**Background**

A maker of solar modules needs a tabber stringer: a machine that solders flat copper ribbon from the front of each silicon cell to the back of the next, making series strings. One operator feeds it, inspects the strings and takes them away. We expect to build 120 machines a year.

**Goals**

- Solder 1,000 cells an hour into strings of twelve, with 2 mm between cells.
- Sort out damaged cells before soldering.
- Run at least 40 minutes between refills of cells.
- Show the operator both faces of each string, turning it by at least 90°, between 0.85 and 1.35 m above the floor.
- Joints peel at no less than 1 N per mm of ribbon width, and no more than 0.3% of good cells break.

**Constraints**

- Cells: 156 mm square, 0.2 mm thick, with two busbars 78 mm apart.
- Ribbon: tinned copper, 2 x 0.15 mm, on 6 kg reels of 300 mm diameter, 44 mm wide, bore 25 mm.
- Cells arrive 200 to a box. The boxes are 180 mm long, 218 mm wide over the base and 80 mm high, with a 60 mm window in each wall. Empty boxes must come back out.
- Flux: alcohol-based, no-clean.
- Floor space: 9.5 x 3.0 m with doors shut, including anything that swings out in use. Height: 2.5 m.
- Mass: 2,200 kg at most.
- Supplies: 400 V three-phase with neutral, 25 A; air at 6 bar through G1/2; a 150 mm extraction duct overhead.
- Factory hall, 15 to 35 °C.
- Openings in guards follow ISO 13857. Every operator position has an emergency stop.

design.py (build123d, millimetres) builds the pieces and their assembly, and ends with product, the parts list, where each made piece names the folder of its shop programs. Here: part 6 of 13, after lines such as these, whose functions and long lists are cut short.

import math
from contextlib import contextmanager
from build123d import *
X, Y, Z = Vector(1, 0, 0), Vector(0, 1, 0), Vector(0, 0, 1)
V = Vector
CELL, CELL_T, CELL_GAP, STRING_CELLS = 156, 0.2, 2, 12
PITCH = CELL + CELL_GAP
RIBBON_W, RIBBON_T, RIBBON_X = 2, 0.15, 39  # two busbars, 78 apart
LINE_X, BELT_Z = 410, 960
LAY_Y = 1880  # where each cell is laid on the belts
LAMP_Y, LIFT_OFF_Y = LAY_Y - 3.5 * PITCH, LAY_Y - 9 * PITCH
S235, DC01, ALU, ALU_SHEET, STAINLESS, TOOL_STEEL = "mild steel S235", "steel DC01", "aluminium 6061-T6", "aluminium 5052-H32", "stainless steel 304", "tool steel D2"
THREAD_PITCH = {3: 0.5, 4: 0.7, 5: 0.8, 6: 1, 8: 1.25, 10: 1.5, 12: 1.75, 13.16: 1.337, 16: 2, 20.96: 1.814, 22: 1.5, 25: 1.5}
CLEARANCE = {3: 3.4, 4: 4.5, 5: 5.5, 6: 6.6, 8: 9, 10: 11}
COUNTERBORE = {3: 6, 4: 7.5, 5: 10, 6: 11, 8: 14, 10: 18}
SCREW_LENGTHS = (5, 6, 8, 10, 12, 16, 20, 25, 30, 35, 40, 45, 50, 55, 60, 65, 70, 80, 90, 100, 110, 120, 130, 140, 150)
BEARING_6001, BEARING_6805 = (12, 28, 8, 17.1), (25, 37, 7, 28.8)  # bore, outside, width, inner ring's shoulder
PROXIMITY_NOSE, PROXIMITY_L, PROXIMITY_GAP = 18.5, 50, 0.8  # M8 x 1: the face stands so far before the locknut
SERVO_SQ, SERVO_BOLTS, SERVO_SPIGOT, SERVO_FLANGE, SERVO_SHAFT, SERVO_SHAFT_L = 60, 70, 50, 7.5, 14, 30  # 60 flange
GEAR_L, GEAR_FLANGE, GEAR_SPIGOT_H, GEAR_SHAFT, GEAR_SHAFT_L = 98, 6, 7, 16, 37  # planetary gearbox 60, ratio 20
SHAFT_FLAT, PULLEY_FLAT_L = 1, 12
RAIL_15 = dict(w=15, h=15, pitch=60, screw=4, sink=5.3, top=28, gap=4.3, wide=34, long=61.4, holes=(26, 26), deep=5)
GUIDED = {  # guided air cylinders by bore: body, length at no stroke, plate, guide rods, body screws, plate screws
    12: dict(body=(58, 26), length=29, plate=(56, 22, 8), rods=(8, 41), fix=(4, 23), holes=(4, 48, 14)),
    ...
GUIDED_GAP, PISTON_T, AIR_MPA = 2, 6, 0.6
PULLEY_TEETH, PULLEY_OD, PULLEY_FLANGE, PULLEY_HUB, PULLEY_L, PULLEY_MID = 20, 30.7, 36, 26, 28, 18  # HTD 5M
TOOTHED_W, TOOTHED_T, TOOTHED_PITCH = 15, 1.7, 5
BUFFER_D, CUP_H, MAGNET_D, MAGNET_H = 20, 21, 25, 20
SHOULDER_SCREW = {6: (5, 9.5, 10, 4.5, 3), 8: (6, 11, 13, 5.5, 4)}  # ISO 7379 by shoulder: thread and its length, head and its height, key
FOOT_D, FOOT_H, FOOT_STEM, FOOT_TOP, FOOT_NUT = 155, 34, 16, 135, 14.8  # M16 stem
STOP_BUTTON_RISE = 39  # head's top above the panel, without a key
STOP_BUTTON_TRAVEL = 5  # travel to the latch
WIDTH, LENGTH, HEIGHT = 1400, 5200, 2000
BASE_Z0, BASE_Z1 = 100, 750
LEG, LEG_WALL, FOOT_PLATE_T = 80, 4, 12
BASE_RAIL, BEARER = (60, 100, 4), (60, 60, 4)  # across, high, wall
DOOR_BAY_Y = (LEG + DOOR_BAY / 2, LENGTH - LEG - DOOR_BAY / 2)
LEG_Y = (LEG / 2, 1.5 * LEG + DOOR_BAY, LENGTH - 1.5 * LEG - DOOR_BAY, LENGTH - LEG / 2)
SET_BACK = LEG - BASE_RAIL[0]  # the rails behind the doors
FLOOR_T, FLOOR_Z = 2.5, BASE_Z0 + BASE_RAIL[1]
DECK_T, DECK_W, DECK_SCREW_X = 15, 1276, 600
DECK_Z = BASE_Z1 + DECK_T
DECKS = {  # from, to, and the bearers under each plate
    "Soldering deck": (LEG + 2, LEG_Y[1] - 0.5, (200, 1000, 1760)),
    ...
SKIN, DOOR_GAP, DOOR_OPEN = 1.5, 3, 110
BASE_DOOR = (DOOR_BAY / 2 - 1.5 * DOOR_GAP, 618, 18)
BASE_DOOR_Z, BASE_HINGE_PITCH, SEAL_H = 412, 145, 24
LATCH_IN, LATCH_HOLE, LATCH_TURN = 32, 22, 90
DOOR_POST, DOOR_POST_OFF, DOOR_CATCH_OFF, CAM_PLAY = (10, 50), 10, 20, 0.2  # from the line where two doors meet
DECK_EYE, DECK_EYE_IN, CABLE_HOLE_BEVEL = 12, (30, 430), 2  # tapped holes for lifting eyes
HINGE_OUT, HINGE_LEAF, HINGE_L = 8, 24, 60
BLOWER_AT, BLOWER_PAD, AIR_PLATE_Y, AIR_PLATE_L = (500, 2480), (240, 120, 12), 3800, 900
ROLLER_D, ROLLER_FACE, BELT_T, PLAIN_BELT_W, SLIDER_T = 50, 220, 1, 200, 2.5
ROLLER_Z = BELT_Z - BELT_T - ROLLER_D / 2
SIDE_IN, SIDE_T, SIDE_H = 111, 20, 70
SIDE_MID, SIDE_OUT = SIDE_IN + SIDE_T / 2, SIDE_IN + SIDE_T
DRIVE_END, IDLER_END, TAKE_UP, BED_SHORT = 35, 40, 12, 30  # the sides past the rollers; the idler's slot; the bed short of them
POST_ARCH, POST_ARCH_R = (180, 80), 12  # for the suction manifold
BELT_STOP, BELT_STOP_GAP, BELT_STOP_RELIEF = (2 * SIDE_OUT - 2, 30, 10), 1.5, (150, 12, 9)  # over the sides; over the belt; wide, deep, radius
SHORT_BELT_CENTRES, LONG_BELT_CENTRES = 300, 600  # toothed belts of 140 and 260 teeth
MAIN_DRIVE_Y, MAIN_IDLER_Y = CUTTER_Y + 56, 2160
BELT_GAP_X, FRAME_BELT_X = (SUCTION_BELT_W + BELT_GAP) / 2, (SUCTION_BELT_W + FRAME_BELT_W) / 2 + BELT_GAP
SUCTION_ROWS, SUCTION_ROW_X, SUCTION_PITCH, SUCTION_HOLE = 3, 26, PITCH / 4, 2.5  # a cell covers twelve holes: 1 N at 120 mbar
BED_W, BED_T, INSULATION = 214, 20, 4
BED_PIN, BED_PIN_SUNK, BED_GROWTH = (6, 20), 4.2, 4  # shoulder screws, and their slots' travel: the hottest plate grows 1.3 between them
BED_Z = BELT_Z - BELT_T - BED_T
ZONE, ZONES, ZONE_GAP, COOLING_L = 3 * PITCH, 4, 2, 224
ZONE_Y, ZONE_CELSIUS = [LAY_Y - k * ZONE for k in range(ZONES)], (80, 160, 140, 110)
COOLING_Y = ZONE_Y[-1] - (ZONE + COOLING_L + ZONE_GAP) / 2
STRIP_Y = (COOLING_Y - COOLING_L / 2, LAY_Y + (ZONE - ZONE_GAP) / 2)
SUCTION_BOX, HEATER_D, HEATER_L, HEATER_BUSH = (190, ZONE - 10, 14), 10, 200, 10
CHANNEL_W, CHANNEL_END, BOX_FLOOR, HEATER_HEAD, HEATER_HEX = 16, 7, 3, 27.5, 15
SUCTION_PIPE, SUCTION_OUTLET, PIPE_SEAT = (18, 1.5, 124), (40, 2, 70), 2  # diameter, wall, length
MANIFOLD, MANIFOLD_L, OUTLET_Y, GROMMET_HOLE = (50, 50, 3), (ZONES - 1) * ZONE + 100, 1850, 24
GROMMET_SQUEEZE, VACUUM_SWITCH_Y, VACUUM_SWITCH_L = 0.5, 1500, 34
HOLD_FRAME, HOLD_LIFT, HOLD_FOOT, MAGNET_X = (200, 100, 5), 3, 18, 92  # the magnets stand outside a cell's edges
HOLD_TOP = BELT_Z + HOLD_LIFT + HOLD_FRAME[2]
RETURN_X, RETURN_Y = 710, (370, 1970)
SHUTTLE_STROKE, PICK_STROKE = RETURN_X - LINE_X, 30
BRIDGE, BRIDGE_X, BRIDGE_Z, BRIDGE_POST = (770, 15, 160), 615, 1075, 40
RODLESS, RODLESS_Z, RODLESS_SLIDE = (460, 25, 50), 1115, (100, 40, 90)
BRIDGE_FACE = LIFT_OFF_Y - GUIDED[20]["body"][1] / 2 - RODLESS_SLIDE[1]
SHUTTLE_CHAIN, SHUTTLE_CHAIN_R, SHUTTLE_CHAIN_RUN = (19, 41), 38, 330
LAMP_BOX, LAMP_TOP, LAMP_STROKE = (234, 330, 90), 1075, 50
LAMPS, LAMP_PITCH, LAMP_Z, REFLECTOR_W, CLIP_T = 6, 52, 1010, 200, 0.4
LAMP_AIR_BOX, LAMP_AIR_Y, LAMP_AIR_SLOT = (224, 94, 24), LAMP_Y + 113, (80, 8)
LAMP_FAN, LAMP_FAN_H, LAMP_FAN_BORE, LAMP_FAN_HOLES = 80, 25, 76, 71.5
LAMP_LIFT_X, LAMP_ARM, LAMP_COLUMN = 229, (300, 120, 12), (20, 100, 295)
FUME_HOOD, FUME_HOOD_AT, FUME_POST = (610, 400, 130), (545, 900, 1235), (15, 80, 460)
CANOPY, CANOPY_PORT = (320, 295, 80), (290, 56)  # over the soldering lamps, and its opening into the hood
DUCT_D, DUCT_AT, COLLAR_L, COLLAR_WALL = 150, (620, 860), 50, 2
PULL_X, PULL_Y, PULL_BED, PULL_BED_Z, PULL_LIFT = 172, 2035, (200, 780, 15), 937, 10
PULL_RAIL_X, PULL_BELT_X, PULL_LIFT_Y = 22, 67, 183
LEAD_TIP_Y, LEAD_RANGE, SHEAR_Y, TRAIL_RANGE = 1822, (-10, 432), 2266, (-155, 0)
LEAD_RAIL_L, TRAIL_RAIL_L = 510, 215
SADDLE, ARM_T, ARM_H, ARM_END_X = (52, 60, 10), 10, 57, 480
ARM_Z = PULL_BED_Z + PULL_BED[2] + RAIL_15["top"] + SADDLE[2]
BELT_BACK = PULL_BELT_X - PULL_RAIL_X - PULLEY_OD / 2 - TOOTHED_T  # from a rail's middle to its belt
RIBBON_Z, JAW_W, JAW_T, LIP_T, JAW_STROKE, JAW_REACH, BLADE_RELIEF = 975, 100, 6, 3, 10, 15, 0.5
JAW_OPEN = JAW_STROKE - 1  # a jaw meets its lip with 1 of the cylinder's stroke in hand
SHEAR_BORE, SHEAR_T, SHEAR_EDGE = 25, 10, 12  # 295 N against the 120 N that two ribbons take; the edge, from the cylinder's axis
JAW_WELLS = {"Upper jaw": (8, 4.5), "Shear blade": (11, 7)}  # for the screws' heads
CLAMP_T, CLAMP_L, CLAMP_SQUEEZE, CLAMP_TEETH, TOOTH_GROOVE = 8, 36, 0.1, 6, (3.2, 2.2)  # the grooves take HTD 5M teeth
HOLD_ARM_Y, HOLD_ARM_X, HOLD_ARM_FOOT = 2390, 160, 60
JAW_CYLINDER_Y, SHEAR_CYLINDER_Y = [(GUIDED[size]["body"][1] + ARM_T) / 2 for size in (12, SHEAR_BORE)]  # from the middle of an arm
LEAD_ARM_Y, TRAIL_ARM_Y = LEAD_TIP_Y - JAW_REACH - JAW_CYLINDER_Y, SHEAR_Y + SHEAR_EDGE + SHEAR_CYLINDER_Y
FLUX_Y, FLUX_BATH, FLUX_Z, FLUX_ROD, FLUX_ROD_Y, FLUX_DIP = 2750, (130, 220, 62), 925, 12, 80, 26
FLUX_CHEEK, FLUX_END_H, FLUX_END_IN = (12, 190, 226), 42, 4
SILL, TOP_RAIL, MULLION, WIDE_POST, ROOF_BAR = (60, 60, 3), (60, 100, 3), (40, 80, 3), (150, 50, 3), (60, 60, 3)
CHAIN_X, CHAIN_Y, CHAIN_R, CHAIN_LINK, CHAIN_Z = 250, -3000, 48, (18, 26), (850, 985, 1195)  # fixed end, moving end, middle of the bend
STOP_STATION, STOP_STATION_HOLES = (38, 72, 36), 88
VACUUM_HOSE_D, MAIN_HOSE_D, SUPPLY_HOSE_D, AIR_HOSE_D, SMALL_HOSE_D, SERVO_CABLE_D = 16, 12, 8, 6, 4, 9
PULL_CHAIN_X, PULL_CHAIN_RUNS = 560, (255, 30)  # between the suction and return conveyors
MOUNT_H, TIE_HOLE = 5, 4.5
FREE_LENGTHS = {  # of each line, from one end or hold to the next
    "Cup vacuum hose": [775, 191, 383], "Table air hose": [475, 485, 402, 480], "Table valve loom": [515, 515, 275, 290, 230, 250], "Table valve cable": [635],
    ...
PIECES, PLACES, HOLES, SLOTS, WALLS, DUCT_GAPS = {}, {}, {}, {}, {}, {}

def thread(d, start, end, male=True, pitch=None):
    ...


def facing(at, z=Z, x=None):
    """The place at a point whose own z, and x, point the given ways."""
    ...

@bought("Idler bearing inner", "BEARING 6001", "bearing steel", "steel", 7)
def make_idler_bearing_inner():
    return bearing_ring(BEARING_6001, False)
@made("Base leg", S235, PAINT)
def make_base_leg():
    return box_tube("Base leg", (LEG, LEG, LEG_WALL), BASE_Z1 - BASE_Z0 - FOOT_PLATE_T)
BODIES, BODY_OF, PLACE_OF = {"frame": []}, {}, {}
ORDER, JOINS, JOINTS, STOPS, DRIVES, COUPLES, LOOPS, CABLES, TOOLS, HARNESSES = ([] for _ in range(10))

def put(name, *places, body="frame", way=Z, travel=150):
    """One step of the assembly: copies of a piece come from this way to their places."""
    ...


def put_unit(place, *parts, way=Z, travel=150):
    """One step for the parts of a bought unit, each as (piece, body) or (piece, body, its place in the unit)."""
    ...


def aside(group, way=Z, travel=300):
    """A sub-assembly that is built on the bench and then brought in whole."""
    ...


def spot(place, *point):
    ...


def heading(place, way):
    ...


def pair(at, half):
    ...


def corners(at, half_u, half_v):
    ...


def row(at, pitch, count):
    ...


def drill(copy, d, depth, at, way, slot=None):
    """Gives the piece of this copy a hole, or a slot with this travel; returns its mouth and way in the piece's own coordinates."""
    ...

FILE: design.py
def tap(copy, d, engaged, at, way, pitch=None):
    """A tapped hole for this length of thread: through a wall, or tapped two pitches further and drilled three more."""
    name = copy.rpartition("-")[0]
    piece, pitch, wall = PIECES[name], pitch or THREAD_PITCH[d], WALLS.get(name, math.inf)
    depth = math.ceil(engaged + (0.5 if "bought" in piece else 2 * pitch))
    depth = wall if depth + 3 * pitch >= wall else depth
    mouth, along = drill(copy, d, depth, at, way)
    if "bought" not in piece and depth < wall:
        drill(copy, round(d - pitch + 0.01, 1), depth + math.ceil(3 * pitch), at, way)
    if (listed := thread(d, mouth, mouth + along * depth, male=False, pitch=pitch)) not in piece.setdefault("threads", []):
        piece["threads"].append(listed)


def screw(d, points, way, *stack, head="Cap", sunk=0, bite=None, reach=(), hole=None, slot=None):
    """Screws driven this way from points on the first face, through (copy, thickness) layers, into the last copy; reach is their further way out into the open."""
    *layers, target = stack
    grip = sum(t for _, t in layers) - sunk
    length = max(n for n in SCREW_LENGTHS if n <= grip + (bite or 2.1 * d))
    name = f"{head} screw M{d}x{length}"
    PIECES.setdefault(name, {
        "Cap": {"bought": f"ISO4762 M{d}x{length}"},
        "Button": {"bought": f"ISO7380 M{d}x{length}"},
        "Knob": {"bought": f"star knob screw M{d} x {length}", "material": "PA6 and steel", "finish": "black plastic", "grams": 5 * d, "threads": [thread(d, (0, 0, 0), (0, 0, -length))]},
    }[head])
    for point in map(V, points):
        if sunk and PIECES[layers[0][0].rpartition("-")[0]]["material"] != TOOL_STEEL:  # hardened pieces have wells of their own
            drill(layers[0][0], COUNTERBORE[d], sunk, point, way, slot)
        for copy, t in layers:
            drill(copy, hole or CLEARANCE[d], t, point, way, slot)
            point += way * t
        tap(target, d, length - grip, point, way)
    return put(name, *[facing(V(p) + way * sunk, -way) for p in points], body=BODY_OF[target], way=[-way * (length + sunk + 2), *reach] if reach else -way, travel=length + sunk + 2)


def set_screw(d, length, hub, tip, way, wall):
    """A set screw driven this way through a hub's wall, until its tip bears on the shaft's flat."""
    PIECES.setdefault(f"Set screw M{d}x{length}", {"bought": f"ISO4026 M{d}x{length}"})
    tap(hub, d, wall - 1, tip - way * wall, way)
    put(f"Set screw M{d}x{length}", facing(tip - way * length, -way), body=BODY_OF[hub], way=-way, travel=wall + 2)


def shoulder_screws(d, length, points, out, seat):
    """ISO 7379 screws whose shoulders seat at these points."""
    name, (m, threaded, *_) = f"Shoulder screw {d}x{length}", SHOULDER_SCREW[d]
    PIECES.setdefault(name, {"bought": f"shoulder screw ISO 7379 {d} x {length}, M{m}", "material": "steel", "finish": "steel", "grams": round(d * d * (20 + length) / 160, 1),
                             "threads": [thread(m, (0, 0, 0), (0, 0, -threaded))]})
    for point in points:
        tap(seat, m, threaded, point, -out)
    put(name, *[facing(point, out) for point in points], body=BODY_OF[seat], way=out)


def rivet(d, points, way, *layers):
    """Solid rivets put in this way from points on the first face, through (copy, thickness) layers, and set."""
    name = f"Rivet {d}x{sum(t for _, t in layers):g}"
    PIECES.setdefault(name, {"bought": name.replace("Rivet", "RIVET")})
    for point in map(V, points):
        for copy, t in layers:
            drill(copy, d + 0.1, t, point, way)
            point += way * t
    put(name, *[facing(point, -way) for point in points], body=BODY_OF[layers[0][0]], way=-way, travel=4 * d)


def join(how, copy, *others):
    JOINS.extend([copy, other, how] for other in others)
    return copy


def joint(name, kind, on, at, axis, span=None, **more):
    """The joint that carries the body of the same name."""
    JOINTS.append({"name": name, "type": kind, "on": on, "moves": name, "at": at, "axis": axis, **({"range": list(span)} if span else {}), **more})


def depth_of(body):
    """How many joints lie between a body and the frame."""
    return 0 if body == "frame" else 1 + depth_of(next(j["on"] for j in JOINTS if j["moves"] == body))


def stops(name, span, *between):
    """The two copies that meet at each end of a range; one pair serves for both ends."""
    STOPS.extend({"joint": name, "at": end, "between": list(two)} for end, two in zip(span, between * 2))


def drive(name, by, rated, peak, speed, brake=False):
    DRIVES.append({"joint": name, "by": list(by), "rated": rated, "peak": peak, "speed": speed, "brake": brake})


def air_force(piston):
    return round(AIR_MPA * math.pi * piston ** 2 / 4)


def level(plates, points):
    """Levelling feet and their locknuts, under the foot plates at these points."""
    for plate, point in zip(plates, points):
        tap(plate, FOOT_STEM, 12, point, Z)
    put("Foot locknut", *[p - Z * FOOT_NUT for p in points], way=-Z, travel=20)
    put("Levelling foot", *[(p.X, p.Y, 0) for p in points], way=-Z, travel=100)


def flange_screws(place, case, flange, seat, bite=None, out=None):
    """The four M5 screws of a 60 flange, on its 70 circle; behind a gearbox's flange they come in from the side, and before that from out."""
    half = SERVO_BOLTS / 2 / math.sqrt(2)
    for v in (-half, half):
        screw(5, [spot(place, u, v, -flange) for u in (-half, half)], heading(place, Z), (case, flange), seat, bite=bite, reach=[heading(place, Y * v), out] if out is not None else ())


def guided_screws(body, size, stroke, seat, rows=1, bite=None, shift=0, sunk=0):
    """Screws through a guided cylinder's body, whose own -y side lies on the seat."""
    g, place = GUIDED[size], PLACE_OF[body]
    length = g["length"] + stroke
    points = [p for q in row((0, g["body"][1] / 2, shift - length / 2), Z * (length - 24), rows) for p in pair(q, X * g["fix"][1] / 2)]
    screw(g["fix"][0], [spot(place, p) for p in points], heading(place, -Y), (body, g["body"][1]), seat, sunk=sunk, bite=bite)


def air_axis(name, on, cylinder, piston, span, speed=200, count=1, shut=None):
    """The slide, end stops and drive of an air cylinder; shut names two jaws that meet before the stroke ends."""
    place = PLACE_OF[cylinder[0]]
    joint(name, "slide", on, place.position, heading(place, Z), span)
    stops(name, span, cylinder[::-1], shut or cylinder[::-1])
    drive(name, cylinder, count * air_force(piston), count * air_force(piston), speed)


def guided_reach(size):
    return GUIDED_GAP + GUIDED[size]["plate"][2]


def plate_screws(plate, size, tool, t, sunk=0, rows=(-1, 1)):
    """Two screws, each in one of the two rows of holes, through a tool t thick into a guided cylinder's plate."""
    (d, u, v), place = GUIDED[size]["holes"], PLACE_OF[plate]
    points = [V(s * u / 2, side * v / 2, guided_reach(size) + t) for s, side in zip((-1, 1), rows)]
    screw(d, [spot(place, p) for p in points], heading(place, -Z), (tool, t), plate, sunk=sunk, bite=GUIDED[size]["plate"][2])


def fit_rail(kind, size, length, place, at, on, moves, seat, bite=None):
    """A profile rail, screwed down in every hole; its carriage is then run on from the end, to so far from the middle."""
    rail = put(f"{kind} rail", place, body=on, way=heading(place, Z), travel=40)
    points = row((0, 0, size["h"]), X * size["pitch"], int((length - 12) // size["pitch"]) + 1)
    screw(size["screw"], [spot(place, p) for p in points], heading(place, -Z), (rail, size["h"]), seat, sunk=size["sink"], bite=bite)
    return rail, put(f"{kind} carriage", place * Pos(at, 0, 0), body=moves, way=heading(place, -X), travel=length / 2 + at + size["long"])


def carriage_screws(carriage, size, plate, t, sunk=0):
    place, (u, v) = PLACE_OF[carriage], size["holes"]
    screw(size["screw"], [spot(place, p) for p in corners((0, 0, size["top"] + t), X * u / 2, Y * v / 2)], heading(place, -Z), (plate, t), carriage, sunk=sunk, bite=size["deep"] - 0.4)


def fit_pulley(place, body, way):
    """A timing pulley whose set screw bears on the flat of a 14 shaft."""
    pulley = put("Timing pulley", place, body=body, way=way, travel=40)
    set_screw(4, 6, pulley, spot(place, SERVO_SHAFT / 2 - SHAFT_FLAT, 0, 4), heading(place, -X), (PULLEY_HUB - SERVO_SHAFT) / 2 + SHAFT_FLAT)
    return pulley


def fit_cups(carrier, points, name):
    for point in points:
        tap(carrier, 5, 6, point, Z)
    put(name, *points, body=BODY_OF[carrier], way=-Z, travel=30)


def fit_stop_station(name, place, seat, wall=None):
    """An emergency stop; returns where its cable leaves: at its lower end, or at the back through a wall of this thickness."""
    out = heading(place, Z)
    station = put_unit(place, ("Stop station", "frame"), ("Stop station head", name, Pos(0, 0, STOP_STATION[2])), way=out, travel=40)
    screw(4, pair(spot(place, 0, 0, 4), heading(place, Y) * STOP_STATION_HOLES / 2), -out, (station[0], 4), seat, bite=6)
    joint(name, "slide", "frame", spot(place, 0, 0, STOP_STATION[2] + STOP_BUTTON_RISE), -out, (0, STOP_BUTTON_TRAVEL), holds_by=station)
    if wall:
        drill(seat, 20, wall, place.position, -out)
        return end_on(station[0], "lead", place.position, -out)
    return end_on(station[0], "lead", spot(place, 0, -STOP_STATION[1] / 2, STOP_STATION[2] / 2), heading(place, -Y))


def fit_proximity(plate, t, at, way, sunk=0):
    """A proximity switch, screwed this way through a plate until its locknut seats; returns where its lead leaves."""
    if sunk:
        drill(plate, 22, sunk, at, way)
    mouth, along = drill(plate, 8, t, at, way)
    PIECES[plate.rpartition("-")[0]]["threads"].append(thread(8, mouth, mouth + along * t, male=False, pitch=1))
    at += way * sunk
    return end_on(put("Proximity switch", facing(at, way), body=BODY_OF[plate], way=-way, travel=40), "lead", at - way * (PROXIMITY_L - PROXIMITY_NOSE), -way)


def end_on(copy, by, at, out, **more):
    return {"on": copy, "by": by, "at": V(at), "out": out, **more}


def tie(copy, at, along, **onward):
    """A cable tie on a copy; onward says how the line runs from there to the next hold."""
    return {"tie": copy, "at": V(at), "along": along}, onward


def tie_through(copy, wall, at, out, along, d, within=False):
    """A cable tie through a pair of holes in a copy's wall, round a line of this diameter; for a line within a tube they are drilled from the other side."""
    for point in pair(at, out.cross(along) * TIE_HOLE):
        drill(copy, TIE_HOLE, wall, *((point - out * wall, out) if within else (point, -out)))
    return tie(copy, V(at) + out * (d / 2 + 0.3), along)


def mount(copy, at, out, along, d, reach=(), **onward):
    """A tie mount stuck on a copy's face, and the tie that holds a line of this diameter on it."""
    base = join("glue", put("Tie mount", facing(at, out, along), body=BODY_OF[copy], way=[out * 12, *reach] if reach else out, travel=12), copy)
    return tie(base, V(at) + out * (MOUNT_H + d / 2 + 0.2), along, **onward)


def lay(name, kind, d, start, *way, count=1, after=None, cores=(), **rating):
    """A hose or cable, or several side by side, from an end by points and holds to the last end."""
    *way, end = way
    holds, runs, lengths = {}, [], iter(FREE_LENGTHS.get(name, ()))
    via, how = ["a", next(lengths, 0)], {}
    for item in way:
        if isinstance(item, Vector):
            via.append(item)
            continue
        key = f"h{len(holds) + 1}"
        runs.append({"via": via + [key], **how})
        via, (holds[key], how) = [key, next(lengths, 0)], item
    runs.append({"via": via + ["b"], **how})
    if cores:
        rating["cores"] = [[net, str(n), str(n), colour, amps] for n, (net, colour, amps) in enumerate(cores, 1)]
    HARNESSES.append({"name": name, "ends": {"a": start, "b": end}, "holds": holds, "runs": runs, "cables": [{"kind": kind, "d": d, "from": "a", "to": "b", **rating}] * count})
    if after:
        HARNESSES[-1]["after"] = after


class Loom:
    """A harness that branches. Its ends and holds are known by their keys, and each end's pins are numbered in the order of its nets."""

    def __init__(self, name, after=None):
        self.entry = {"name": name, **({"after": after} if after else {}), "ends": {}, "holds": {}, "runs": [], "wires": [], "cables": []}
        self.lengths, self.nets = iter(FREE_LENGTHS.get(name, ())), {}
        HARNESSES.append(self.entry)

    def end(self, key, end):
        self.entry["ends"][key] = end
        return key

    def hold(self, hold):
        key = f"h{len(self.entry['holds']) + 1}"
        self.entry["holds"][key] = hold[0]
        return key

    def fork(self, at, along):
        return self.hold([{"at": V(at), "along": along}])

    def run(self, start, *way, **how):
        """From an end or hold, by points, to each further one; returns the last."""
        points, onward = [], {}
        for item in way:
            if isinstance(item, Vector):
                points.append(item)
                continue
            key = item if isinstance(item, str) else self.hold(item)
            self.entry["runs"].append({"via": [start, next(self.lengths, 0), *points, key], **onward, **how})
            start, points, onward = key, [], {} if isinstance(item, str) else item[1]
        return start

    def pin(self, end, net):
        nets = self.nets.setdefault(end, [])
        nets += [net] * (net not in nets)
        return str(nets.index(net) + 1)

    def wire(self, nets, size, amps, *ends):
        """One wire for each net, looped on from end to end."""
        for net in nets.split():
            colour = next((colour for start, colour in WIRE_COLOURS if net.lstrip("123456789").startswith(start)), "violet")
            self.entry["wires"] += [[net, f"{a}.{self.pin(a, net)}", f"{b}.{self.pin(b, net)}", f"{size} {colour}" if isinstance(size, str) else f"{size} mm2 flex {colour}", 0 if "PE" in net else amps] for a, b in zip(ends, ends[1:])]

    def cable(self, kind, d, a, b, cores=(), **rating):
        if cores:
            rating["cores"] = [[net, self.pin(a, net), self.pin(b, net), colour, amps] for net, colour, amps in cores]
        self.entry["cables"].append({"kind": kind, "d": d, "from": a, "to": b, **rating})


WIRE_COLOURS = (("PE", "green-yellow"), ("N", "blue"), ("L", "black"), ("+24V", "red"), ("0V", "white"))
CORE_COLOURS = ("brown", "blue", "black", "white", "grey", "pink", "violet", "red", "green", "yellow", "orange")


def cores(nets, amps, signal=0.02):
    """The cores of a cable: those of the supply carry amps."""
    return [(net, "green-yellow", 0) if net == "PE" else (net, CORE_COLOURS[n % len(CORE_COLOURS)], amps if net.lstrip("123456789").startswith(("L", "N", "+24V", "0V", "GND")) else signal)
            for n, net in enumerate(nets.split())]


def motor_lead(case, length):
    """Where the cable leaves a 60 flange motor whose rear end lies so far behind its seat."""
    return end_on(case, "lead", spot(PLACE_OF[case], 0, SERVO_SQ / 2 + 9, 50 - length), heading(PLACE_OF[case], Y))


SERVO_CABLE = ("black 6x0.75 flex servo cable", SERVO_CABLE_D)


def servo_cores(n):
    """The one cable of drive n: the motor's phases and earth, the encoder's screened pair, and for the string turner the brake's."""
    return cores(f"{n}LU {n}LV {n}LW PE ENC{n}+ ENC{n}-", 2.8 if n in (1, 3) else 1.6, 0.15) + [("BRAKE+", "red", 0.3), ("BRAKE-", "white", 0.3)] * (n == 3)


def ports(copy, at, out, along):
    """A pair of push-in ports."""
    return end_on(copy, "fitting", at, out, row=along, pitch=10)


REED_CABLE = ("grey 3x0.14 chain cable", 3)


def reed_lead(start, by="lead"):
    """A cylinder's two reed switches share one lead or plug, which leaves beside its ports."""
    return end_on(start["on"], by, start["at"] + start["row"] * 14, start["out"])


def sensor_cores(n):
    return [("+24V", "brown", 0.03), (f"IN{n}", "black", 0.01), ("GND", "blue", 0.03)]


def cylinder_loom(name, start, shared, to_valve, to_input, n, after):
    """A cylinder's two hoses and its reed switches' lead, which goes to input n: they share the way as far as its last hold."""
    loom, first = Loom(name, after), next(k for k, item in enumerate(shared) if not isinstance(item, Vector))
    last = loom.run(loom.end("a", start), *shared)
    loom.run(loom.end("B", reed_lead(start)), *shared[:first], "h1")
    for key, (*way, end) in (("b", to_valve), ("J", to_input)):
        loom.run(last, *way, loom.end(key, end))
    for _ in range(2):
        loom.cable("blue PU hose", SMALL_HOSE_D, "a", "b")
    loom.cable(*REED_CABLE, "B", "J", sensor_cores(n))
    return loom, last


# ---- Base frame: MIG-welded, then powder coated
def along_y(x, y, z):
    return facing((x, y, z), Y, X)


def along_x(x, y, z):
    return facing((x, y, z), X, Y)


def hang_door(name, piece, w, edge, across, inward, post, hinge, heights, **more):
    """A door in an opening, from the opening's edge across; its hinges are welded to the post and to the door."""
    door = put(piece, facing(edge + across * (DOOR_GAP + w / 2), inward, across), body=name, way=-inward, travel=40)
    pin, axis = edge + across * (DOOR_GAP / 2) - inward * HINGE_OUT, inward.cross(across)
    for height in heights:
        fixed, moving = put_unit(facing(pin + Z * height, axis, inward), (f"{hinge} frame leaf", "frame"), (f"{hinge} door leaf", name), way=-inward, travel=20)
        join("weld", fixed, post)
        join("weld", moving, door)
    joint(name, "hinge", "frame", pin, axis, (0, DOOR_OPEN), **more)  # the pins stand plumb, so the door stays where it is left
    stops(name, [DOOR_OPEN], (moving, fixed))
    return door


RAIL_Z = (BASE_Z0 + BASE_RAIL[1] / 2, BASE_Z1 - BASE_RAIL[1] / 2)
LEG_X = (LEG / 2, WIDTH - LEG / 2)
legs, rails, end_rails, bearers = {}, {}, {}, {}
for k, y in enumerate(LEG_Y):
    legs[0, k] = put("Base leg", (LEG_X[0], y, BASE_Z0 + FOOT_PLATE_T), way=Y)
    if k in (0, 3):
        start, way = ((LEG, BASE_RAIL[0] / 2), X) if k == 0 else ((WIDTH - LEG, LENGTH - BASE_RAIL[0] / 2), -X)
        across = end_rails[k] = put("Base end rail", *[facing((*start, z), way, Z.cross(way)) for z in RAIL_Z], way=X)
    else:
        across = [put("Base cross rail", along_x(LEG, y, RAIL_Z[0]), way=X)]
    legs[1, k] = put("Switch leg" if k == 1 else "Base leg", (LEG_X[1], y, BASE_Z0 + FOOT_PLATE_T), way=X)
    for side in (0, 1):
        join("weld", legs[side, k], *across, *rails.get((side, k - 1), ()))
        if k < 3:
            name = "Middle bay rail" if k == 1 else "Rear bay rail" if side else "Door bay rail"
            x = BASE_RAIL[0] / 2 + SET_BACK * (name == "Door bay rail")
            places = [facing((WIDTH - x, LEG_Y[k + 1] - LEG / 2, z), -Y, -X) if side else along_y(x, y + LEG / 2, z) for z in RAIL_Z]
            rails[side, k] = put(name, *places, way=Y)
            join("weld", legs[side, k], *rails[side, k])
join("weld", put("Outlet sill", along_x(LEG + 1, SILL[0] / 2, BASE_Z1 + SILL[1] / 2)), end_rails[0][1])
foot_points = [V(LEG_X[side], LEG_Y[k], BASE_Z0) for side, k in legs]
foot_plates = put("Base foot plate", *foot_points, way=-Z, travel=20)
for plate, leg in zip(foot_plates, legs.values()):
    join("weld", plate, leg)
floors = []
for k, (y, (_, _, under)) in enumerate(zip((DOOR_BAY_Y[0], LENGTH / 2, DOOR_BAY_Y[1]), DECKS.values())):
    x = BASE_RAIL[0] if k == 1 else LEG
    floors.append(join("weld", put(("Floor pan", "Middle floor pan", "Supply floor pan")[k], facing(((x + WIDTH - BASE_RAIL[0]) / 2, y, FLOOR_Z), -Z), travel=700), rails[0, k][0], rails[1, k][0]))
    if k == 1:
        blower_pad = join("weld", put("Blower pad", (*BLOWER_AT, FLOOR_Z), travel=700), floors[k])
    for at in under:
        bearers[at] = join("weld", put("Middle deck bearer" if k == 1 else "Deck bearer", along_x(x, at, BASE_Z1 - BEARER[1] / 2)), rails[0, k][1], rails[1, k][1])


def earth_stud(copy, at, out):
    return join("weld", put("Earth stud", facing(at, out), body=BODY_OF[copy], way=out, travel=30), copy)


at = V(305, 240, FLOOR_Z)
drill(floors[0], 6, FLOOR_T, at, -Z)
base_stud = join("press", put("Base earth stud", at - Z, way=-Z, travel=30), floors[0])
end_stud = earth_stud(end_rails[0][0], (540, BASE_RAIL[0] / 2, BASE_Z0), -Z)

# Two pairs of doors on the operator's side: switchgear behind the first, air set behind the second
door_posts = {}
for bay, k, y, hinge in zip(("cabinet", "air bay"), (0, 2), DOOR_BAY_Y, ("Black hinge", "Hinge")):
    heights = (-BASE_HINGE_PITCH, 0, BASE_HINGE_PITCH)
    door_posts[bay] = join("weld", put("Door post", (SET_BACK + DOOR_POST[0] / 2, y + DOOR_POST_OFF, FLOOR_Z), way=-X), *rails[0, k])
    at = V(SET_BACK, y + DOOR_CATCH_OFF, BASE_DOOR_Z)
    tap(door_posts[bay], 6, 8, at, X)
    put("Door catch", facing(at, -X), way=-X, travel=20)
    hang_door(f"{bay} door 1", "Latch door", BASE_DOOR[0], V(0, LEG_Y[k] + LEG / 2, BASE_DOOR_Z), Y, X, legs[0, k], hinge, heights, after={f"{bay} latch": LATCH_TURN})
    hang_door(f"{bay} door 2", "Base door", BASE_DOOR[0], V(0, LEG_Y[k + 1] - LEG / 2, BASE_DOOR_Z), -Y, X, legs[0, k + 1], hinge, heights)
for (bay, post), k, y in zip(door_posts.items(), (0, 2), DOOR_BAY_Y):
    door, name = f"Latch door-{k // 2 + 1}", f"{bay} latch"
    place = PLACE_OF[door] * Pos(BASE_DOOR[0] / 2 - LATCH_IN, 0, 0)
    latch = put_unit(place, ("Door latch", BODY_OF[door]), ("Door latch handle", name), way=-X, travel=50)
    put("Panel nut", place * Pos(0, 0, SKIN), body=BODY_OF[door], way=X, travel=50)
    put("Door latch cam", place, body=name, way=X, travel=20)
    joint(name, "hinge", BODY_OF[door], place.position, X, (0, LATCH_TURN), holds_by=latch)
    join("glue", put("Door seal", (SET_BACK / 2 + 1, y, BASE_DOOR_Z + BASE_DOOR[1] / 2 + 0.5), way=-X, travel=30), rails[0, k][1])
level(foot_plates, foot_points)

# ---- Deck
decks = []
for name, (start, end, under) in DECKS.items():
    decks.append(put(name, (WIDTH / 2, (start + end) / 2, BASE_Z1)))
    for point in corners((WIDTH / 2, (start + end) / 2, DECK_Z), X * (DECK_W / 2 - DECK_EYE_IN[0]), Y * ((end - start) / 2 - DECK_EYE_IN[1])):
        tap(decks[-1], DECK_EYE, DECK_T, point, -Z)
    for y in under:
        screw(8, pair((WIDTH / 2, y, DECK_Z), X * DECK_SCREW_X), -Z, (decks[-1], DECK_T), bearers[y], sunk=8.5, bite=10)


def deck_at(y):
    return decks[(y > LEG_Y[1]) + (y > LEG_Y[2])]


def stand(name, x, y, half, d=8, count=2):
    """A post that stands on the deck, screwed from below."""
    post = put(name, (x, y, DECK_Z))
    screw(d, row((x, y, BASE_Z1), half * (2 / (count - 1)), count), Z, (deck_at(y), DECK_T), post, reach=[-Z * 130])
    return post


# ---- What the conveyors share
def fit_rollers(axis, kind, drive_y, idler_y, lanes):
    """Drive roller and idler with their bearings, the endless belts over them, then the two sides from outside, and the idler's tension screws."""
    turning, idling = f"{axis} belt", f"{axis} idler"
    run = math.copysign(1, idler_y - drive_y)
    with aside(f"{axis} drive roller"):
        roller = put(f"{kind} drive roller", along_x(LINE_X, drive_y, ROLLER_Z), body=turning)
        outers = {}
        for s in (-1, 1):
            outers[s], inner = put_unit(facing((LINE_X + s * SIDE_IN, drive_y, ROLLER_Z), X * s), ("Drive bearing outer", "frame"), ("Drive bearing inner", turning), way=X * s)
            join("press", inner, roller)
    with aside(f"{axis} idler roller"):
        axle = put("Idler axle", facing((LINE_X, idler_y, ROLLER_Z), X, Y * run))
        idler = put("Idler roller", along_x(LINE_X, idler_y, ROLLER_Z), body=idling, way=X, travel=300)
        for s in (-1, 1):
            outer, inner = put_unit(facing((LINE_X + s * ROLLER_FACE / 2, idler_y, ROLLER_Z), X * -s), ("Idler bearing outer", idling), ("Idler bearing inner", "frame"), way=X * s)
            join("press", outer, idler)
            join("press", inner, axle)
    belts = run_belts(axis, V(LINE_X, (drive_y + idler_y) / 2, ROLLER_Z), lanes, roller, idler)
    sides = {s: put(f"{kind} {hand} side", (LINE_X + s * SIDE_IN, drive_y, ROLLER_Z), way=X * s) for s, hand in ((-1, "front"), (1, "rear"))}
    for s, side in sides.items():
        join("press", outers[s], side)
        drill(side, BEARING_6001[0] + 0.1, SIDE_T, (LINE_X + s * SIDE_OUT, idler_y, ROLLER_Z), X * -s, Y * TAKE_UP)
        screw(5, [(LINE_X + s * SIDE_MID, idler_y + run * IDLER_END, ROLLER_Z)], Y * -run, (side, IDLER_END - BEARING_6001[0] / 2), axle, bite=12)
    joint(turning, "hinge", "frame", V(LINE_X, drive_y, ROLLER_Z), X)
    joint(idling, "hinge", "frame", V(LINE_X, idler_y, ROLLER_Z), X)
    return roller, belts, sides


def bed_screws(bed, sides, length):
    for s, side in sides.items():
        screw(5, pair(spot(PLACE_OF[bed], s * SIDE_OUT, 0, 4), Y * (length / 2 - 120)), X * -s, (side, SIDE_T), bed, sunk=5.5, bite=6)


def run_belts(axis, middle, lanes, roller, idler):
    belts = [put(name, along_x(*(middle + X * x)), way="wound") for x, name in lanes.items()]
    COUPLES.append({"follows": f"{axis} idler", "drive": f"{axis} belt", "between": [idler, roller], "belt": belts[0]})
    return belts


# ---- Suction conveyor: the datum of the line
def stand_conveyor(x, ys):
    return {y: stand("Conveyor post", x, y, X * (POST_ARCH[0] / 2 + 15)) for y in ys}


def hold_conveyor(x, posts, sides):
    for y, post in posts.items():
        for s, side in sides.items():
            screw(6, [(x + s * SIDE_MID, y, ROLLER_Z + SIDE_H / 2)], -Z, (side, SIDE_H), post, sunk=12)


x, manifold_top = LINE_X - BELT_GAP_X, DECK_Z + MANIFOLD[1]
ends = pair((x, sum(ZONE_Y) / ZONES, DECK_Z + MANIFOLD[1] / 2), Y * MANIFOLD_L / 2)
with aside("suction manifold"):
    manifold = put("Suction manifold", along_y(*ends[0]))
    drill(manifold, SUCTION_OUTLET[0] - 2 * SUCTION_OUTLET[1], MANIFOLD[2], (x, OUTLET_Y, DECK_Z), Z)
    suction_outlet = join("weld", put("Suction outlet", facing((x, OUTLET_Y, DECK_Z), -Z), way=-Z), manifold)
    for end, inward in zip(ends, (Y, -Y)):
        join("glue", put("Manifold plug", facing(end, inward), way=-inward), manifold)
    for y in ZONE_Y:
        drill(manifold, GROMMET_HOLE, MANIFOLD[2], (x, y, manifold_top), -Z)
        join("snap", put("Pipe grommet", (x, y, manifold_top), travel=20), manifold)
    at = V(x - MANIFOLD[0] / 2, VACUUM_SWITCH_Y, ends[0].Z)  # the belts index only while they hold the cells
    tap(manifold, 5, 4, at, X)
    vacuum_lead = end_on(put("Vacuum switch", facing(at, -X), way=-X, travel=20), "lead", at - X * VACUUM_SWITCH_L, -X)
drill(decks[0], SUCTION_OUTLET[0] + 4, DECK_T, (x, OUTLET_Y, DECK_Z), -Z)
screw(5, [(x, y, BASE_Z1) for y in (700, 1600)], Z, (decks[0], DECK_T), manifold, bite=5, reach=[-Z * 130])
posts = stand_conveyor(LINE_X, (300, 1169, 2110))
with aside("suction conveyor"):
    plates = {}
    for y in ZONE_Y:
        with aside(f"heated plate {len(plates) + 1}"):
            box, at = put("Suction box", (LINE_X, y, BED_Z - SUCTION_BOX[2])), V(x, y, BED_Z - SUCTION_BOX[2])
            drill(box, SUCTION_PIPE[0], PIPE_SEAT, at, Z)
            drill(box, SUCTION_PIPE[0] - 2 * SUCTION_PIPE[1], BOX_FLOOR, at, Z)
            join("weld", put("Suction pipe", facing(at + Z * PIPE_SEAT, -Z), way=-Z), box)  # it passes between two belts
            plates[y] = put("Heated plate", (LINE_X, y, BED_Z))
            screw(5, pair((LINE_X, y, BED_Z - SUCTION_BOX[2]), V(BELT_GAP_X, PITCH, 0)), Z, (box, SUCTION_BOX[2]), plates[y], sunk=5.5, bite=8)
            at = V(LINE_X + BELT_GAP_X, y + 40, BED_Z - SUCTION_BOX[2])
            tap(box, 4, 6, at, Z)
            put("Thermal cut-out", facing(at, -Z), way=-Z)
    plates[COOLING_Y] = put("Cooling plate", (LINE_X, COOLING_Y, BED_Z))
    strip = put("Front insulating strip", (LINE_X - SIDE_IN + INSULATION / 2, sum(STRIP_Y) / 2, BED_Z - 3), way=-X)
    roller, suction_belts, sides = fit_rollers("suction", "Suction", MAIN_DRIVE_Y, MAIN_IDLER_Y, {0: "Suction belt", -FRAME_BELT_X: "Frame belt", FRAME_BELT_X: "Frame belt"})
    z = BED_Z + BED_T / 2 - 1
    for y, plate in plates.items():  # one screw fixes each plate; it grows from there on three shoulder screws in slots, and into the air gap at the rear
        fixed, free = pair((LINE_X, y, z), Y * (80 if y == COOLING_Y else 5 * SUCTION_PITCH))
        screw(5, [fixed - X * SIDE_OUT], X, (sides[-1], SIDE_T), (strip, INSULATION), plate, sunk=5.5)
        drill(strip, BED_PIN[0] + 1, INSULATION, free - X * SIDE_IN, X, Y * BED_GROWTH)
        for s, points in ((-1, [free]), (1, [fixed, free])):
            for point in points:
                for wide, depth in ((BED_PIN[0] + 0.1, SIDE_T), (COUNTERBORE[BED_PIN[0]], BED_PIN_SUNK)):
                    drill(sides[s], wide, depth, point + X * s * SIDE_OUT, X * -s, Y * BED_GROWTH)
            shoulder_screws(*BED_PIN, [point + X * s * BED_W / 2 for point in points], X * s, plate)
    heaters = {tuple(point): plates[y] for y in ZONE_Y for point in pair((LINE_X + BED_W / 2, y, z), Y * 3 * SUCTION_PITCH)}
    for point, plate in heaters.items():
        drill(plate, HEATER_D, HEATER_L + 2, point, -X)
        tap(plate, 12, HEATER_BUSH, point, -X)
        drill(sides[1], 20, SIDE_T, V(point) + X * INSULATION, X)
    put("Cartridge heater", *[facing(point, -X) for point in heaters], way=X, travel=260)
    place = facing((LINE_X + SIDE_OUT, MAIN_DRIVE_Y, ROLLER_Z), -X, Z)
    belt_motor = put_unit(place, ("Belt gearmotor case", "frame", Rot(0, 0, 90)), ("Belt gearmotor shaft", "suction belt"), way=X)
    flange_screws(place, belt_motor[0], GEAR_FLANGE, sides[1], out=Z * 200)
    set_screw(6, 12, roller, spot(place, GEAR_SHAFT / 2 - SHAFT_FLAT, 0, 30), -Z, (ROLLER_D - GEAR_SHAFT) / 2 + SHAFT_FLAT)
hold_conveyor(LINE_X, posts, sides)
drive("suction belt", belt_motor, 24, 71, 900)


# ---- Frame return
def light_conveyor(axis, kind, x, drive_y, tail_y, stop_name, stop_y, post_pitch):
    """A belt on a motor roller and a tail roller, between two like sides; it carries toward the motor roller, as far as a stop."""
    middle = V(x, (drive_y + tail_y) / 2, ROLLER_Z)
    posts = stand_conveyor(x, [p.Y for p in pair(middle, Y * post_pitch / 2)])
    with aside(f"{axis} conveyor"):
        bed, sides, rollers = put(f"{kind} bed", middle), {}, []
        for s in (-1, 1):
            sides[s] = put(f"{kind} side", facing(middle + X * s * SIDE_MID, Z, X * s), way=X * s)
            bed_screws(bed, {s: sides[s]}, abs(drive_y - tail_y) - 2 * BED_SHORT)
            if not rollers:  # the endless belt goes on from the open side
                for name, y, body in (("Motor", drive_y, f"{axis} belt"), ("Tail", tail_y, f"{axis} idler")):
                    rollers.append(put_unit(along_x(x, y, ROLLER_Z), (f"{name} roller spindle", "frame"), (f"{name} roller shell", body)))
                    joint(body, "hinge", "frame", V(x, y, ROLLER_Z), X)
                belts = run_belts(axis, middle, {0: f"{kind} belt"}, rollers[0][1], rollers[1][1])
            for (spindle, _), y in zip(rollers, (drive_y, tail_y)):
                screw(8, [(x + s * SIDE_OUT, y, ROLLER_Z)], X * -s, (sides[s], SIDE_T), spindle, sunk=8.5, bite=14, slot=Y * TAKE_UP)  # the belt is drawn taut before they are tightened
    hold_conveyor(x, posts, sides)
    run, top = math.copysign(1, drive_y - tail_y), ROLLER_Z + SIDE_H / 2
    stop = put(stop_name, facing((x, stop_y, top), Z, X * run))
    for s, side in sides.items():
        screw(4, [(x + s * SIDE_MID, stop_y + run * (BELT_STOP[1] - 10), top + BELT_STOP[2])], -Z, (stop, BELT_STOP[2]), side, sunk=4.5, bite=11)
    drive(f"{axis} belt", rollers[0], 2, 4, 690)
    return belts[0]


return_belt = light_conveyor("return", "Return", RETURN_X, RETURN_Y[1], RETURN_Y[0], "Frame nest", LAY_Y + HOLD_FRAME[1] / 2, 1040)

# The string in work, with a hold-down frame on each cell from the layup to the shuttle, and two frames on their way back
join("rests", put("Cell string", (LINE_X, LAY_Y - (STRING_CELLS - 1) * PITCH / 2, BELT_Z)), *suction_belts)
for k, (x, y) in enumerate([(LINE_X, LAY_Y - n * PITCH) for n in range(1, 10)] + [(RETURN_X, LAY_Y - 5 * n * PITCH) for n in (0, 1)]):
    with aside(f"hold-down frame {k + 1}"):
        frame = put("Hold-down frame", (x, y, BELT_Z))
        join("stake", frame, put("Ribbon spring", (x, y, BELT_Z), way=-Z))
    join("rests", frame, *(suction_belts[1:] if x == LINE_X else [return_belt]))

# ---- Frame shuttle: it takes each frame off the string and sets it on the return belt
y = BRIDGE_FACE - BRIDGE[1]
bridge_posts = {p.X: stand("Bridge post", p.X, y - BRIDGE_POST / 2, X * 11, d=6) for p in pair((BRIDGE_X, 0, 0), X * (BRIDGE[0] - BRIDGE_POST) / 2)}
bridge = put("Shuttle bridge", (BRIDGE_X, y + BRIDGE[1] / 2, BRIDGE_Z))
for x, post in bridge_posts.items():
    screw(8, pair((x, BRIDGE_FACE, BRIDGE_Z + BRIDGE[2] / 2), Z * 55), -Y, (bridge, BRIDGE[1]), post)
at = V((LINE_X + RETURN_X) / 2, BRIDGE_FACE, RODLESS_Z)
shuttle = put_unit(along_x(*at), ("Shuttle cylinder body", "frame"), ("Shuttle cylinder carriage", "frame shuttle", Pos(0, 0, SHUTTLE_STROKE / 2)), way=Y)
screw(5, pair(at + Y * (RODLESS[1] + 8), X * (RODLESS[0] / 2 - 15)), -Y, (shuttle[0], RODLESS[1] + 8), bridge, bite=12)
air_axis("frame shuttle", "frame", shuttle, 16, (-SHUTTLE_STROKE, 0), 600)
z = HOLD_TOP + 0.5 + PICK_STROKE + MAGNET_H
with aside("frame picker", Y, 100):
    cylinder = put_unit(facing((RETURN_X, LIFT_OFF_Y, z + 8 + guided_reach(20)), -Z, -X), ("Cylinder 20x30 body", "frame shuttle"), ("Cylinder 20x30 plate", "frame pick"))
    bar = put("Magnet bar", (RETURN_X, LIFT_OFF_Y, z), body="frame pick", way=-Z)
    plate_screws(cylinder[1], 20, bar, 8)
    for point in pair((RETURN_X, LIFT_OFF_Y, z), X * MAGNET_X):
        screw(4, [point + Z * 8], -Z, (bar, 8), put("Holding magnet", point, body="frame pick", way=-Z))
guided_screws(cylinder[0], 20, PICK_STROKE, shuttle[1])
air_axis("frame pick", "frame shuttle", cylinder, 20, (0, PICK_STROKE))
TOOLS.append({"on": bar, "at": [RETURN_X, LIFT_OFF_Y, z], "payload_kg": 0.6})
at = V(at.X, y + BRIDGE[1] / 2, BRIDGE_Z + BRIDGE[2])
screw(4, pair(at + V(13, 0, 2.5), X * 6), -Z, (put("Shuttle drag chain", at), 2.5), bridge, head="Button", bite=6)
chain_end, at = at, V(RETURN_X, BRIDGE_FACE + 16, RODLESS_Z + RODLESS_SLIDE[2] / 2 - 5)
screw(4, pair(at + V(0, 15, 2), X * 11), -Z, (put("Shuttle chain carrier", at, body="frame shuttle"), 2), shuttle[1])
pick_ties = (mount("Shuttle chain carrier-1", (RETURN_X - 10, chain_end.Y, chain_end.Z + 2 * SHUTTLE_CHAIN_R + SHUTTLE_CHAIN[0] + 1), -Z, X, 2 * SMALL_HOSE_D, chain=True),
             *(mount(bridge, (x, chain_end.Y, chain_end.Z), Z, X, 2 * SMALL_HOSE_D, cover="ties") for x in (chain_end.X - 10, BRIDGE_X - BRIDGE[0] / 2 + 12)))

# ---- Lamp head: three lamps preheat one cell while three solder the next
column = stand("Lamp column", LAMP_LIFT_X - GUIDED[32]["body"][1] / 2 - LAMP_COLUMN[0] / 2, LAMP_Y, Y * 35)
cylinder = put_unit(facing((LAMP_LIFT_X, LAMP_Y, LAMP_TOP - guided_reach(32)), Z, -Y), ("Lamp cylinder body", "frame"), ("Lamp cylinder plate", "lamp head"))
guided_screws(cylinder[0], 32, LAMP_STROKE, column, rows=2)
with aside("lamp box"):
    reflector = put("Lamp reflector", facing((LINE_X, LAMP_Y, LAMP_TOP - 2), -Z), body="lamp head")
    for bank in pair((LINE_X, LAMP_Y, LAMP_Z), Y * LAMP_PITCH * LAMPS / 4):
        clips = []
        for s in (-1, 1):
            at = bank + X * s * REFLECTOR_W / 2
            clips.append(put("Lamp clip strip", facing(at, Z, X * s), body="lamp head", way=X * s))
            rivet(3, pair(at + V(s * CLIP_T, 0, 18), Y * LAMP_PITCH / 2), X * -s, (clips[-1], CLIP_T), (reflector, SKIN))
        for point in row(bank, Y * LAMP_PITCH, LAMPS // 2):
            join("clamp", put_unit(point, ("Infrared lamp caps", "lamp head"), ("Infrared lamp tube", "lamp head"), way=X, travel=240)[0], *clips)
    at = V(LINE_X, LAMP_AIR_Y, LAMP_TOP + LAMP_AIR_BOX[2])
    with aside("lamp housing"):
        housing = put("Lamp housing", facing((LINE_X, LAMP_Y, LAMP_TOP), -Z), body="lamp head")
        air_box = join("weld", put("Lamp air box", facing(at, -Z), body="lamp head"), housing)
    lamp_fan = put_unit(at, ("Lamp fan housing", "lamp head"), ("Lamp fan rotor", "lamp fan"))
    screw(4, pair(at + Z * LAMP_FAN_H, (X + Y) * LAMP_FAN_HOLES / 2), -Z, (lamp_fan[0], LAMP_FAN_H), air_box, bite=5)
    arm = put("Lamp arm", (LAMP_LIFT_X - 28 + LAMP_ARM[0] / 2, LAMP_Y, LAMP_TOP), body="lamp head")
    screw(5, corners((LINE_X, LAMP_Y, LAMP_TOP - 2 - SKIN), X * 75, Y * LAMP_PITCH), Z, (reflector, SKIN), (housing, 2), arm, bite=13)
plate_screws(cylinder[1], 32, arm, LAMP_ARM[2])
air_axis("lamp head", "frame", cylinder, 32, (0, LAMP_STROKE))
joint("lamp fan", "hinge", "lamp head", at, Z)
drive("lamp fan", lamp_fan, 0.006, 0.01, 28800)

# ---- Fume hood over the plates on which the joints cool, with a canopy over the soldering lamps; the lamp fan draws clean air from beyond it
x = FUME_HOOD_AT[0] + FUME_HOOD[0] / 2
post = stand("Fume hood post", x + FUME_POST[0] / 2, FUME_HOOD_AT[1], Y * 25, d=6)
with aside("fume hood"):
    hood = put("Fume hood", facing(FUME_HOOD_AT, -Z))
    join("weld", put("Lamp canopy", facing((LINE_X, FUME_HOOD_AT[1] + (FUME_HOOD[1] + CANOPY[1]) / 2, FUME_HOOD_AT[2]), -Z), way=Y), hood)
    hood_collar = join("weld", put("Duct collar", (*DUCT_AT, FUME_HOOD_AT[2])), hood)

screw(5, pair((x - SKIN, FUME_HOOD_AT[1], FUME_HOOD_AT[2] - 70), V(0, 25, 40)), X, (hood, SKIN), post, bite=9)


# ---- Ribbon puller: two arms on a bed that two cylinders lower onto the cell
def fit_slide(name, arm, kind, size, at, side, tool, t):
    """A guided cylinder on one face of an arm, with a jaw or blade t thick under its plate."""
    with aside(f"{name} slide", Y * side, 60):
        cylinder = put_unit(facing(at + Z * (t + guided_reach(size)), -Z, X * -side), (f"{kind} cylinder body", BODY_OF[arm]), (f"{kind} cylinder plate", name))
        jaw = put(tool, facing(at, Z, X * side), body=name, way=-Z)
        plate_screws(cylinder[1], size, jaw, t, sunk=JAW_WELLS[tool][1], rows=(1, 1))
    guided_screws(cylinder[0], size, JAW_STROKE, arm, bite=9, shift=6 * side, sunk=GUIDED[size]["fix"][0] + 0.5)
    return cylinder, jaw


def fit_jaws(name, arm, lip_name):
    """A lip under an arm, and the jaw that shuts on it."""
    y = PLACE_OF[arm].position.Y
    lip = put(lip_name, (LINE_X, y, RIBBON_Z), body=BODY_OF[arm], way=-Z)
    screw(4, pair((LINE_X, y, ARM_Z + ARM_H), X * 55), -Z, (arm, ARM_H), lip, sunk=14)
    cylinder, jaw = fit_slide(name, arm, "Jaw", 12, V(LINE_X, y + JAW_CYLINDER_Y, RIBBON_Z + JAW_OPEN), 1, "Upper jaw", JAW_T)
    air_axis(name, BODY_OF[arm], cylinder, 12, (0, JAW_OPEN), shut=(jaw, lip))


lifters, home_leads, dancer_leads = [], [], []
for y in (PULL_Y - PULL_LIFT_Y, PULL_Y + PULL_LIFT_Y):
    post = stand("Puller post", PULL_X + GUIDED[32]["body"][1] / 2 + 10, y, Y * 35)
    lifters.append(put_unit(facing((PULL_X, y, PULL_BED_Z - PULL_LIFT - guided_reach(32)), Z, Y), ("Puller cylinder body", "frame"), ("Puller cylinder plate", "puller lift", Pos(0, 0, PULL_LIFT))))
    guided_screws(lifters[-1][0], 32, PULL_LIFT, post)
air_axis("puller lift", "frame", lifters[0], 32, (-PULL_LIFT, 0), 100, count=2)
puller_bed, bed_top = put("Puller bed", (PULL_X, PULL_Y, PULL_BED_Z), body="puller lift"), PULL_BED_Z + PULL_BED[2]
for _, plate in lifters:
    plate_screws(plate, 32, puller_bed, PULL_BED[2], sunk=8.5, rows=(1, -1))
for kind, s, y, span, length, belt_name, centres in (("Leading", -1, LEAD_ARM_Y, LEAD_RANGE, LEAD_RAIL_L, "Long timing belt", LONG_BELT_CENTRES),
                                                     ("Trailing", 1, TRAIL_ARM_Y, TRAIL_RANGE, TRAIL_RAIL_L, "Short timing belt", SHORT_BELT_CENTRES)):
    body, turning, idling = (f"{kind.lower()} {what}" for what in ("arm", "motor", "idler"))
    x, belt_x, middle = PULL_X + s * PULL_RAIL_X, PULL_X + s * PULL_BELT_X, y + sum(span) / 2
    _, carriage = fit_rail(kind, RAIL_15, length, facing((x, middle, bed_top), Z, Y), y - middle, "puller lift", body, puller_bed)
    points = pair((x, middle, bed_top), Y * (span[1] - span[0] + RAIL_15["long"] + BUFFER_D) / 2)
    for point in points:
        tap(puller_bed, 6, 13, point, -Z)
    buffers = put("End buffer", *points, body="puller lift")
    joint(body, "slide", "puller lift", V(x, y, ARM_Z), Y, span)
    stops(body, span, *[(carriage, buffer) for buffer in buffers])
    home_leads.append(fit_proximity(puller_bed, PULL_BED[2], V(x + s * (RAIL_15["w"] / 2 + 5), y + 25, PULL_BED_Z), Z))  # it sees the carriage's underside
    place = facing((belt_x, middle + s * centres / 2, PULL_BED_Z), Z, X * s)
    drill(puller_bed, SERVO_SPIGOT, PULL_BED[2], place.position, Z)
    with aside(f"{turning} with pulley", -Z, 45):
        motor = put_unit(place, ("Puller motor case", "puller lift"), ("Puller motor shaft", turning))
        pulley = fit_pulley(place * Pos(0, 0, 8), turning, Z)
    flange_screws(place, motor[0], SERVO_FLANGE, puller_bed, bite=13)
    at = V(belt_x, middle - s * centres / 2, bed_top)
    tap(puller_bed, 8, 12, at, -Z)
    _, idler = put_unit(at - Z * 7, ("Idler stud", "puller lift"), ("Idler pulley", idling))
    belt = put(belt_name, facing((belt_x, middle, PULL_BED_Z + 8 + PULLEY_MID), Z, Y), body="puller lift", way="wound")
    seat = facing((x, y, ARM_Z - SADDLE[2]), Z, X * s)
    saddle = put("Arm saddle", seat, body=body)
    carriage_screws(carriage, RAIL_15, saddle, SADDLE[2], sunk=4.5)
    clamp = put("Belt clamp", seat * Pos(BELT_BACK, 0, 0), body=body)
    screw(4, [spot(seat, BELT_BACK + CLAMP_T, v, -3) for v in (-7, 7)], X * -s, (clamp, CLAMP_T), saddle, bite=8)
    joint(turning, "hinge", "puller lift", place.position, Z)
    joint(idling, "hinge", "puller lift", at, Z)
    COUPLES.append({"follows": turning, "drive": body, "between": [pulley, clamp], "belt": belt, "ratio": -s * 360 / (PULLEY_TEETH * TOOTHED_PITCH)})
    COUPLES.append({"follows": idling, "drive": turning, "between": [idler, pulley], "belt": belt})
    drive(body, motor, 40, 120, 1500)
    with aside(f"{body} with jaws"):
        arm = put(f"{kind} arm", (LINE_X, y, ARM_Z), body=body)
        if s < 0:
            fit_jaws("gripper", arm, "Lower jaw")
        else:
            fit_jaws("ribbon clamp", arm, "Shear anvil")
            cylinder, _ = fit_slide("ribbon shear", arm, "Shear", SHEAR_BORE, V(LINE_X, y - SHEAR_CYLINDER_Y, RIBBON_Z + RIBBON_T + JAW_STROKE), -1, "Shear blade", SHEAR_T)
            air_axis("ribbon shear", body, cylinder, SHEAR_BORE, (0, JAW_STROKE))
    screw(5, pair((x, y, ARM_Z + ARM_H), X * 13), -Z, (arm, ARM_H), saddle, bite=10)

# After a cut the holding clamp keeps the ribbons against the dancers, while the trailing arm backs off with its own clamp open and bares a stub for the gripper
with aside("holding arm with jaws"):
    arm = put("Holding arm", (LINE_X, HOLD_ARM_Y, ARM_Z), body="puller lift")
    fit_jaws("holding clamp", arm, "Shear anvil")
screw(5, pair((HOLD_ARM_X, HOLD_ARM_Y, PULL_BED_Z), X * (HOLD_ARM_FOOT / 2 - 10)), Z, (puller_bed, PULL_BED[2]), arm, reach=[Y * 80])

at = V(PULL_CHAIN_X, LEAD_ARM_Y + sum(LEAD_RANGE) / 2, DECK_Z)
pull_chain = put("Puller drag chain", facing(at, Z, -Y), way=Y, travel=600)
screw(4, pair(at + V(0, -15, 2.5), X * 5), -Z, (pull_chain, 2.5), deck_at(at.Y), head="Button", bite=6)
x = PULL_CHAIN_X + CHAIN_LINK[1] / 2 + 2
pull_carrier = put("Puller chain carrier", (x, LEAD_ARM_Y, DECK_Z + 2 * CHAIN_R), body="leading arm", travel=200)
screw(4, pair((x + 1, LEAD_ARM_Y, ARM_Z + ARM_H / 2), Z * 15), -X, (pull_carrier, 2), "Leading arm-1", head="Button", bite=6)
gripper_ties = (mount(pull_carrier, (x - 1, LEAD_ARM_Y + 8, DECK_Z + 2 * CHAIN_R + CHAIN_LINK[0] / 2), -X, -Y, 2 * SMALL_HOSE_D, chain=True),
                mount(deck_at(at.Y), at + Y * 13, Z, -Y, 2 * SMALL_HOSE_D))

# ---- Flux bath: the ribbons go over a rod, under one in the flux, and over a third
cheeks = {s: stand("Flux cheek", LINE_X + s * (FLUX_BATH[0] + FLUX_CHEEK[0]) / 2, FLUX_Y, Y * 60, d=6) for s in (-1, 1)}
rod_z = RIBBON_Z - FLUX_ROD / 2 + 1
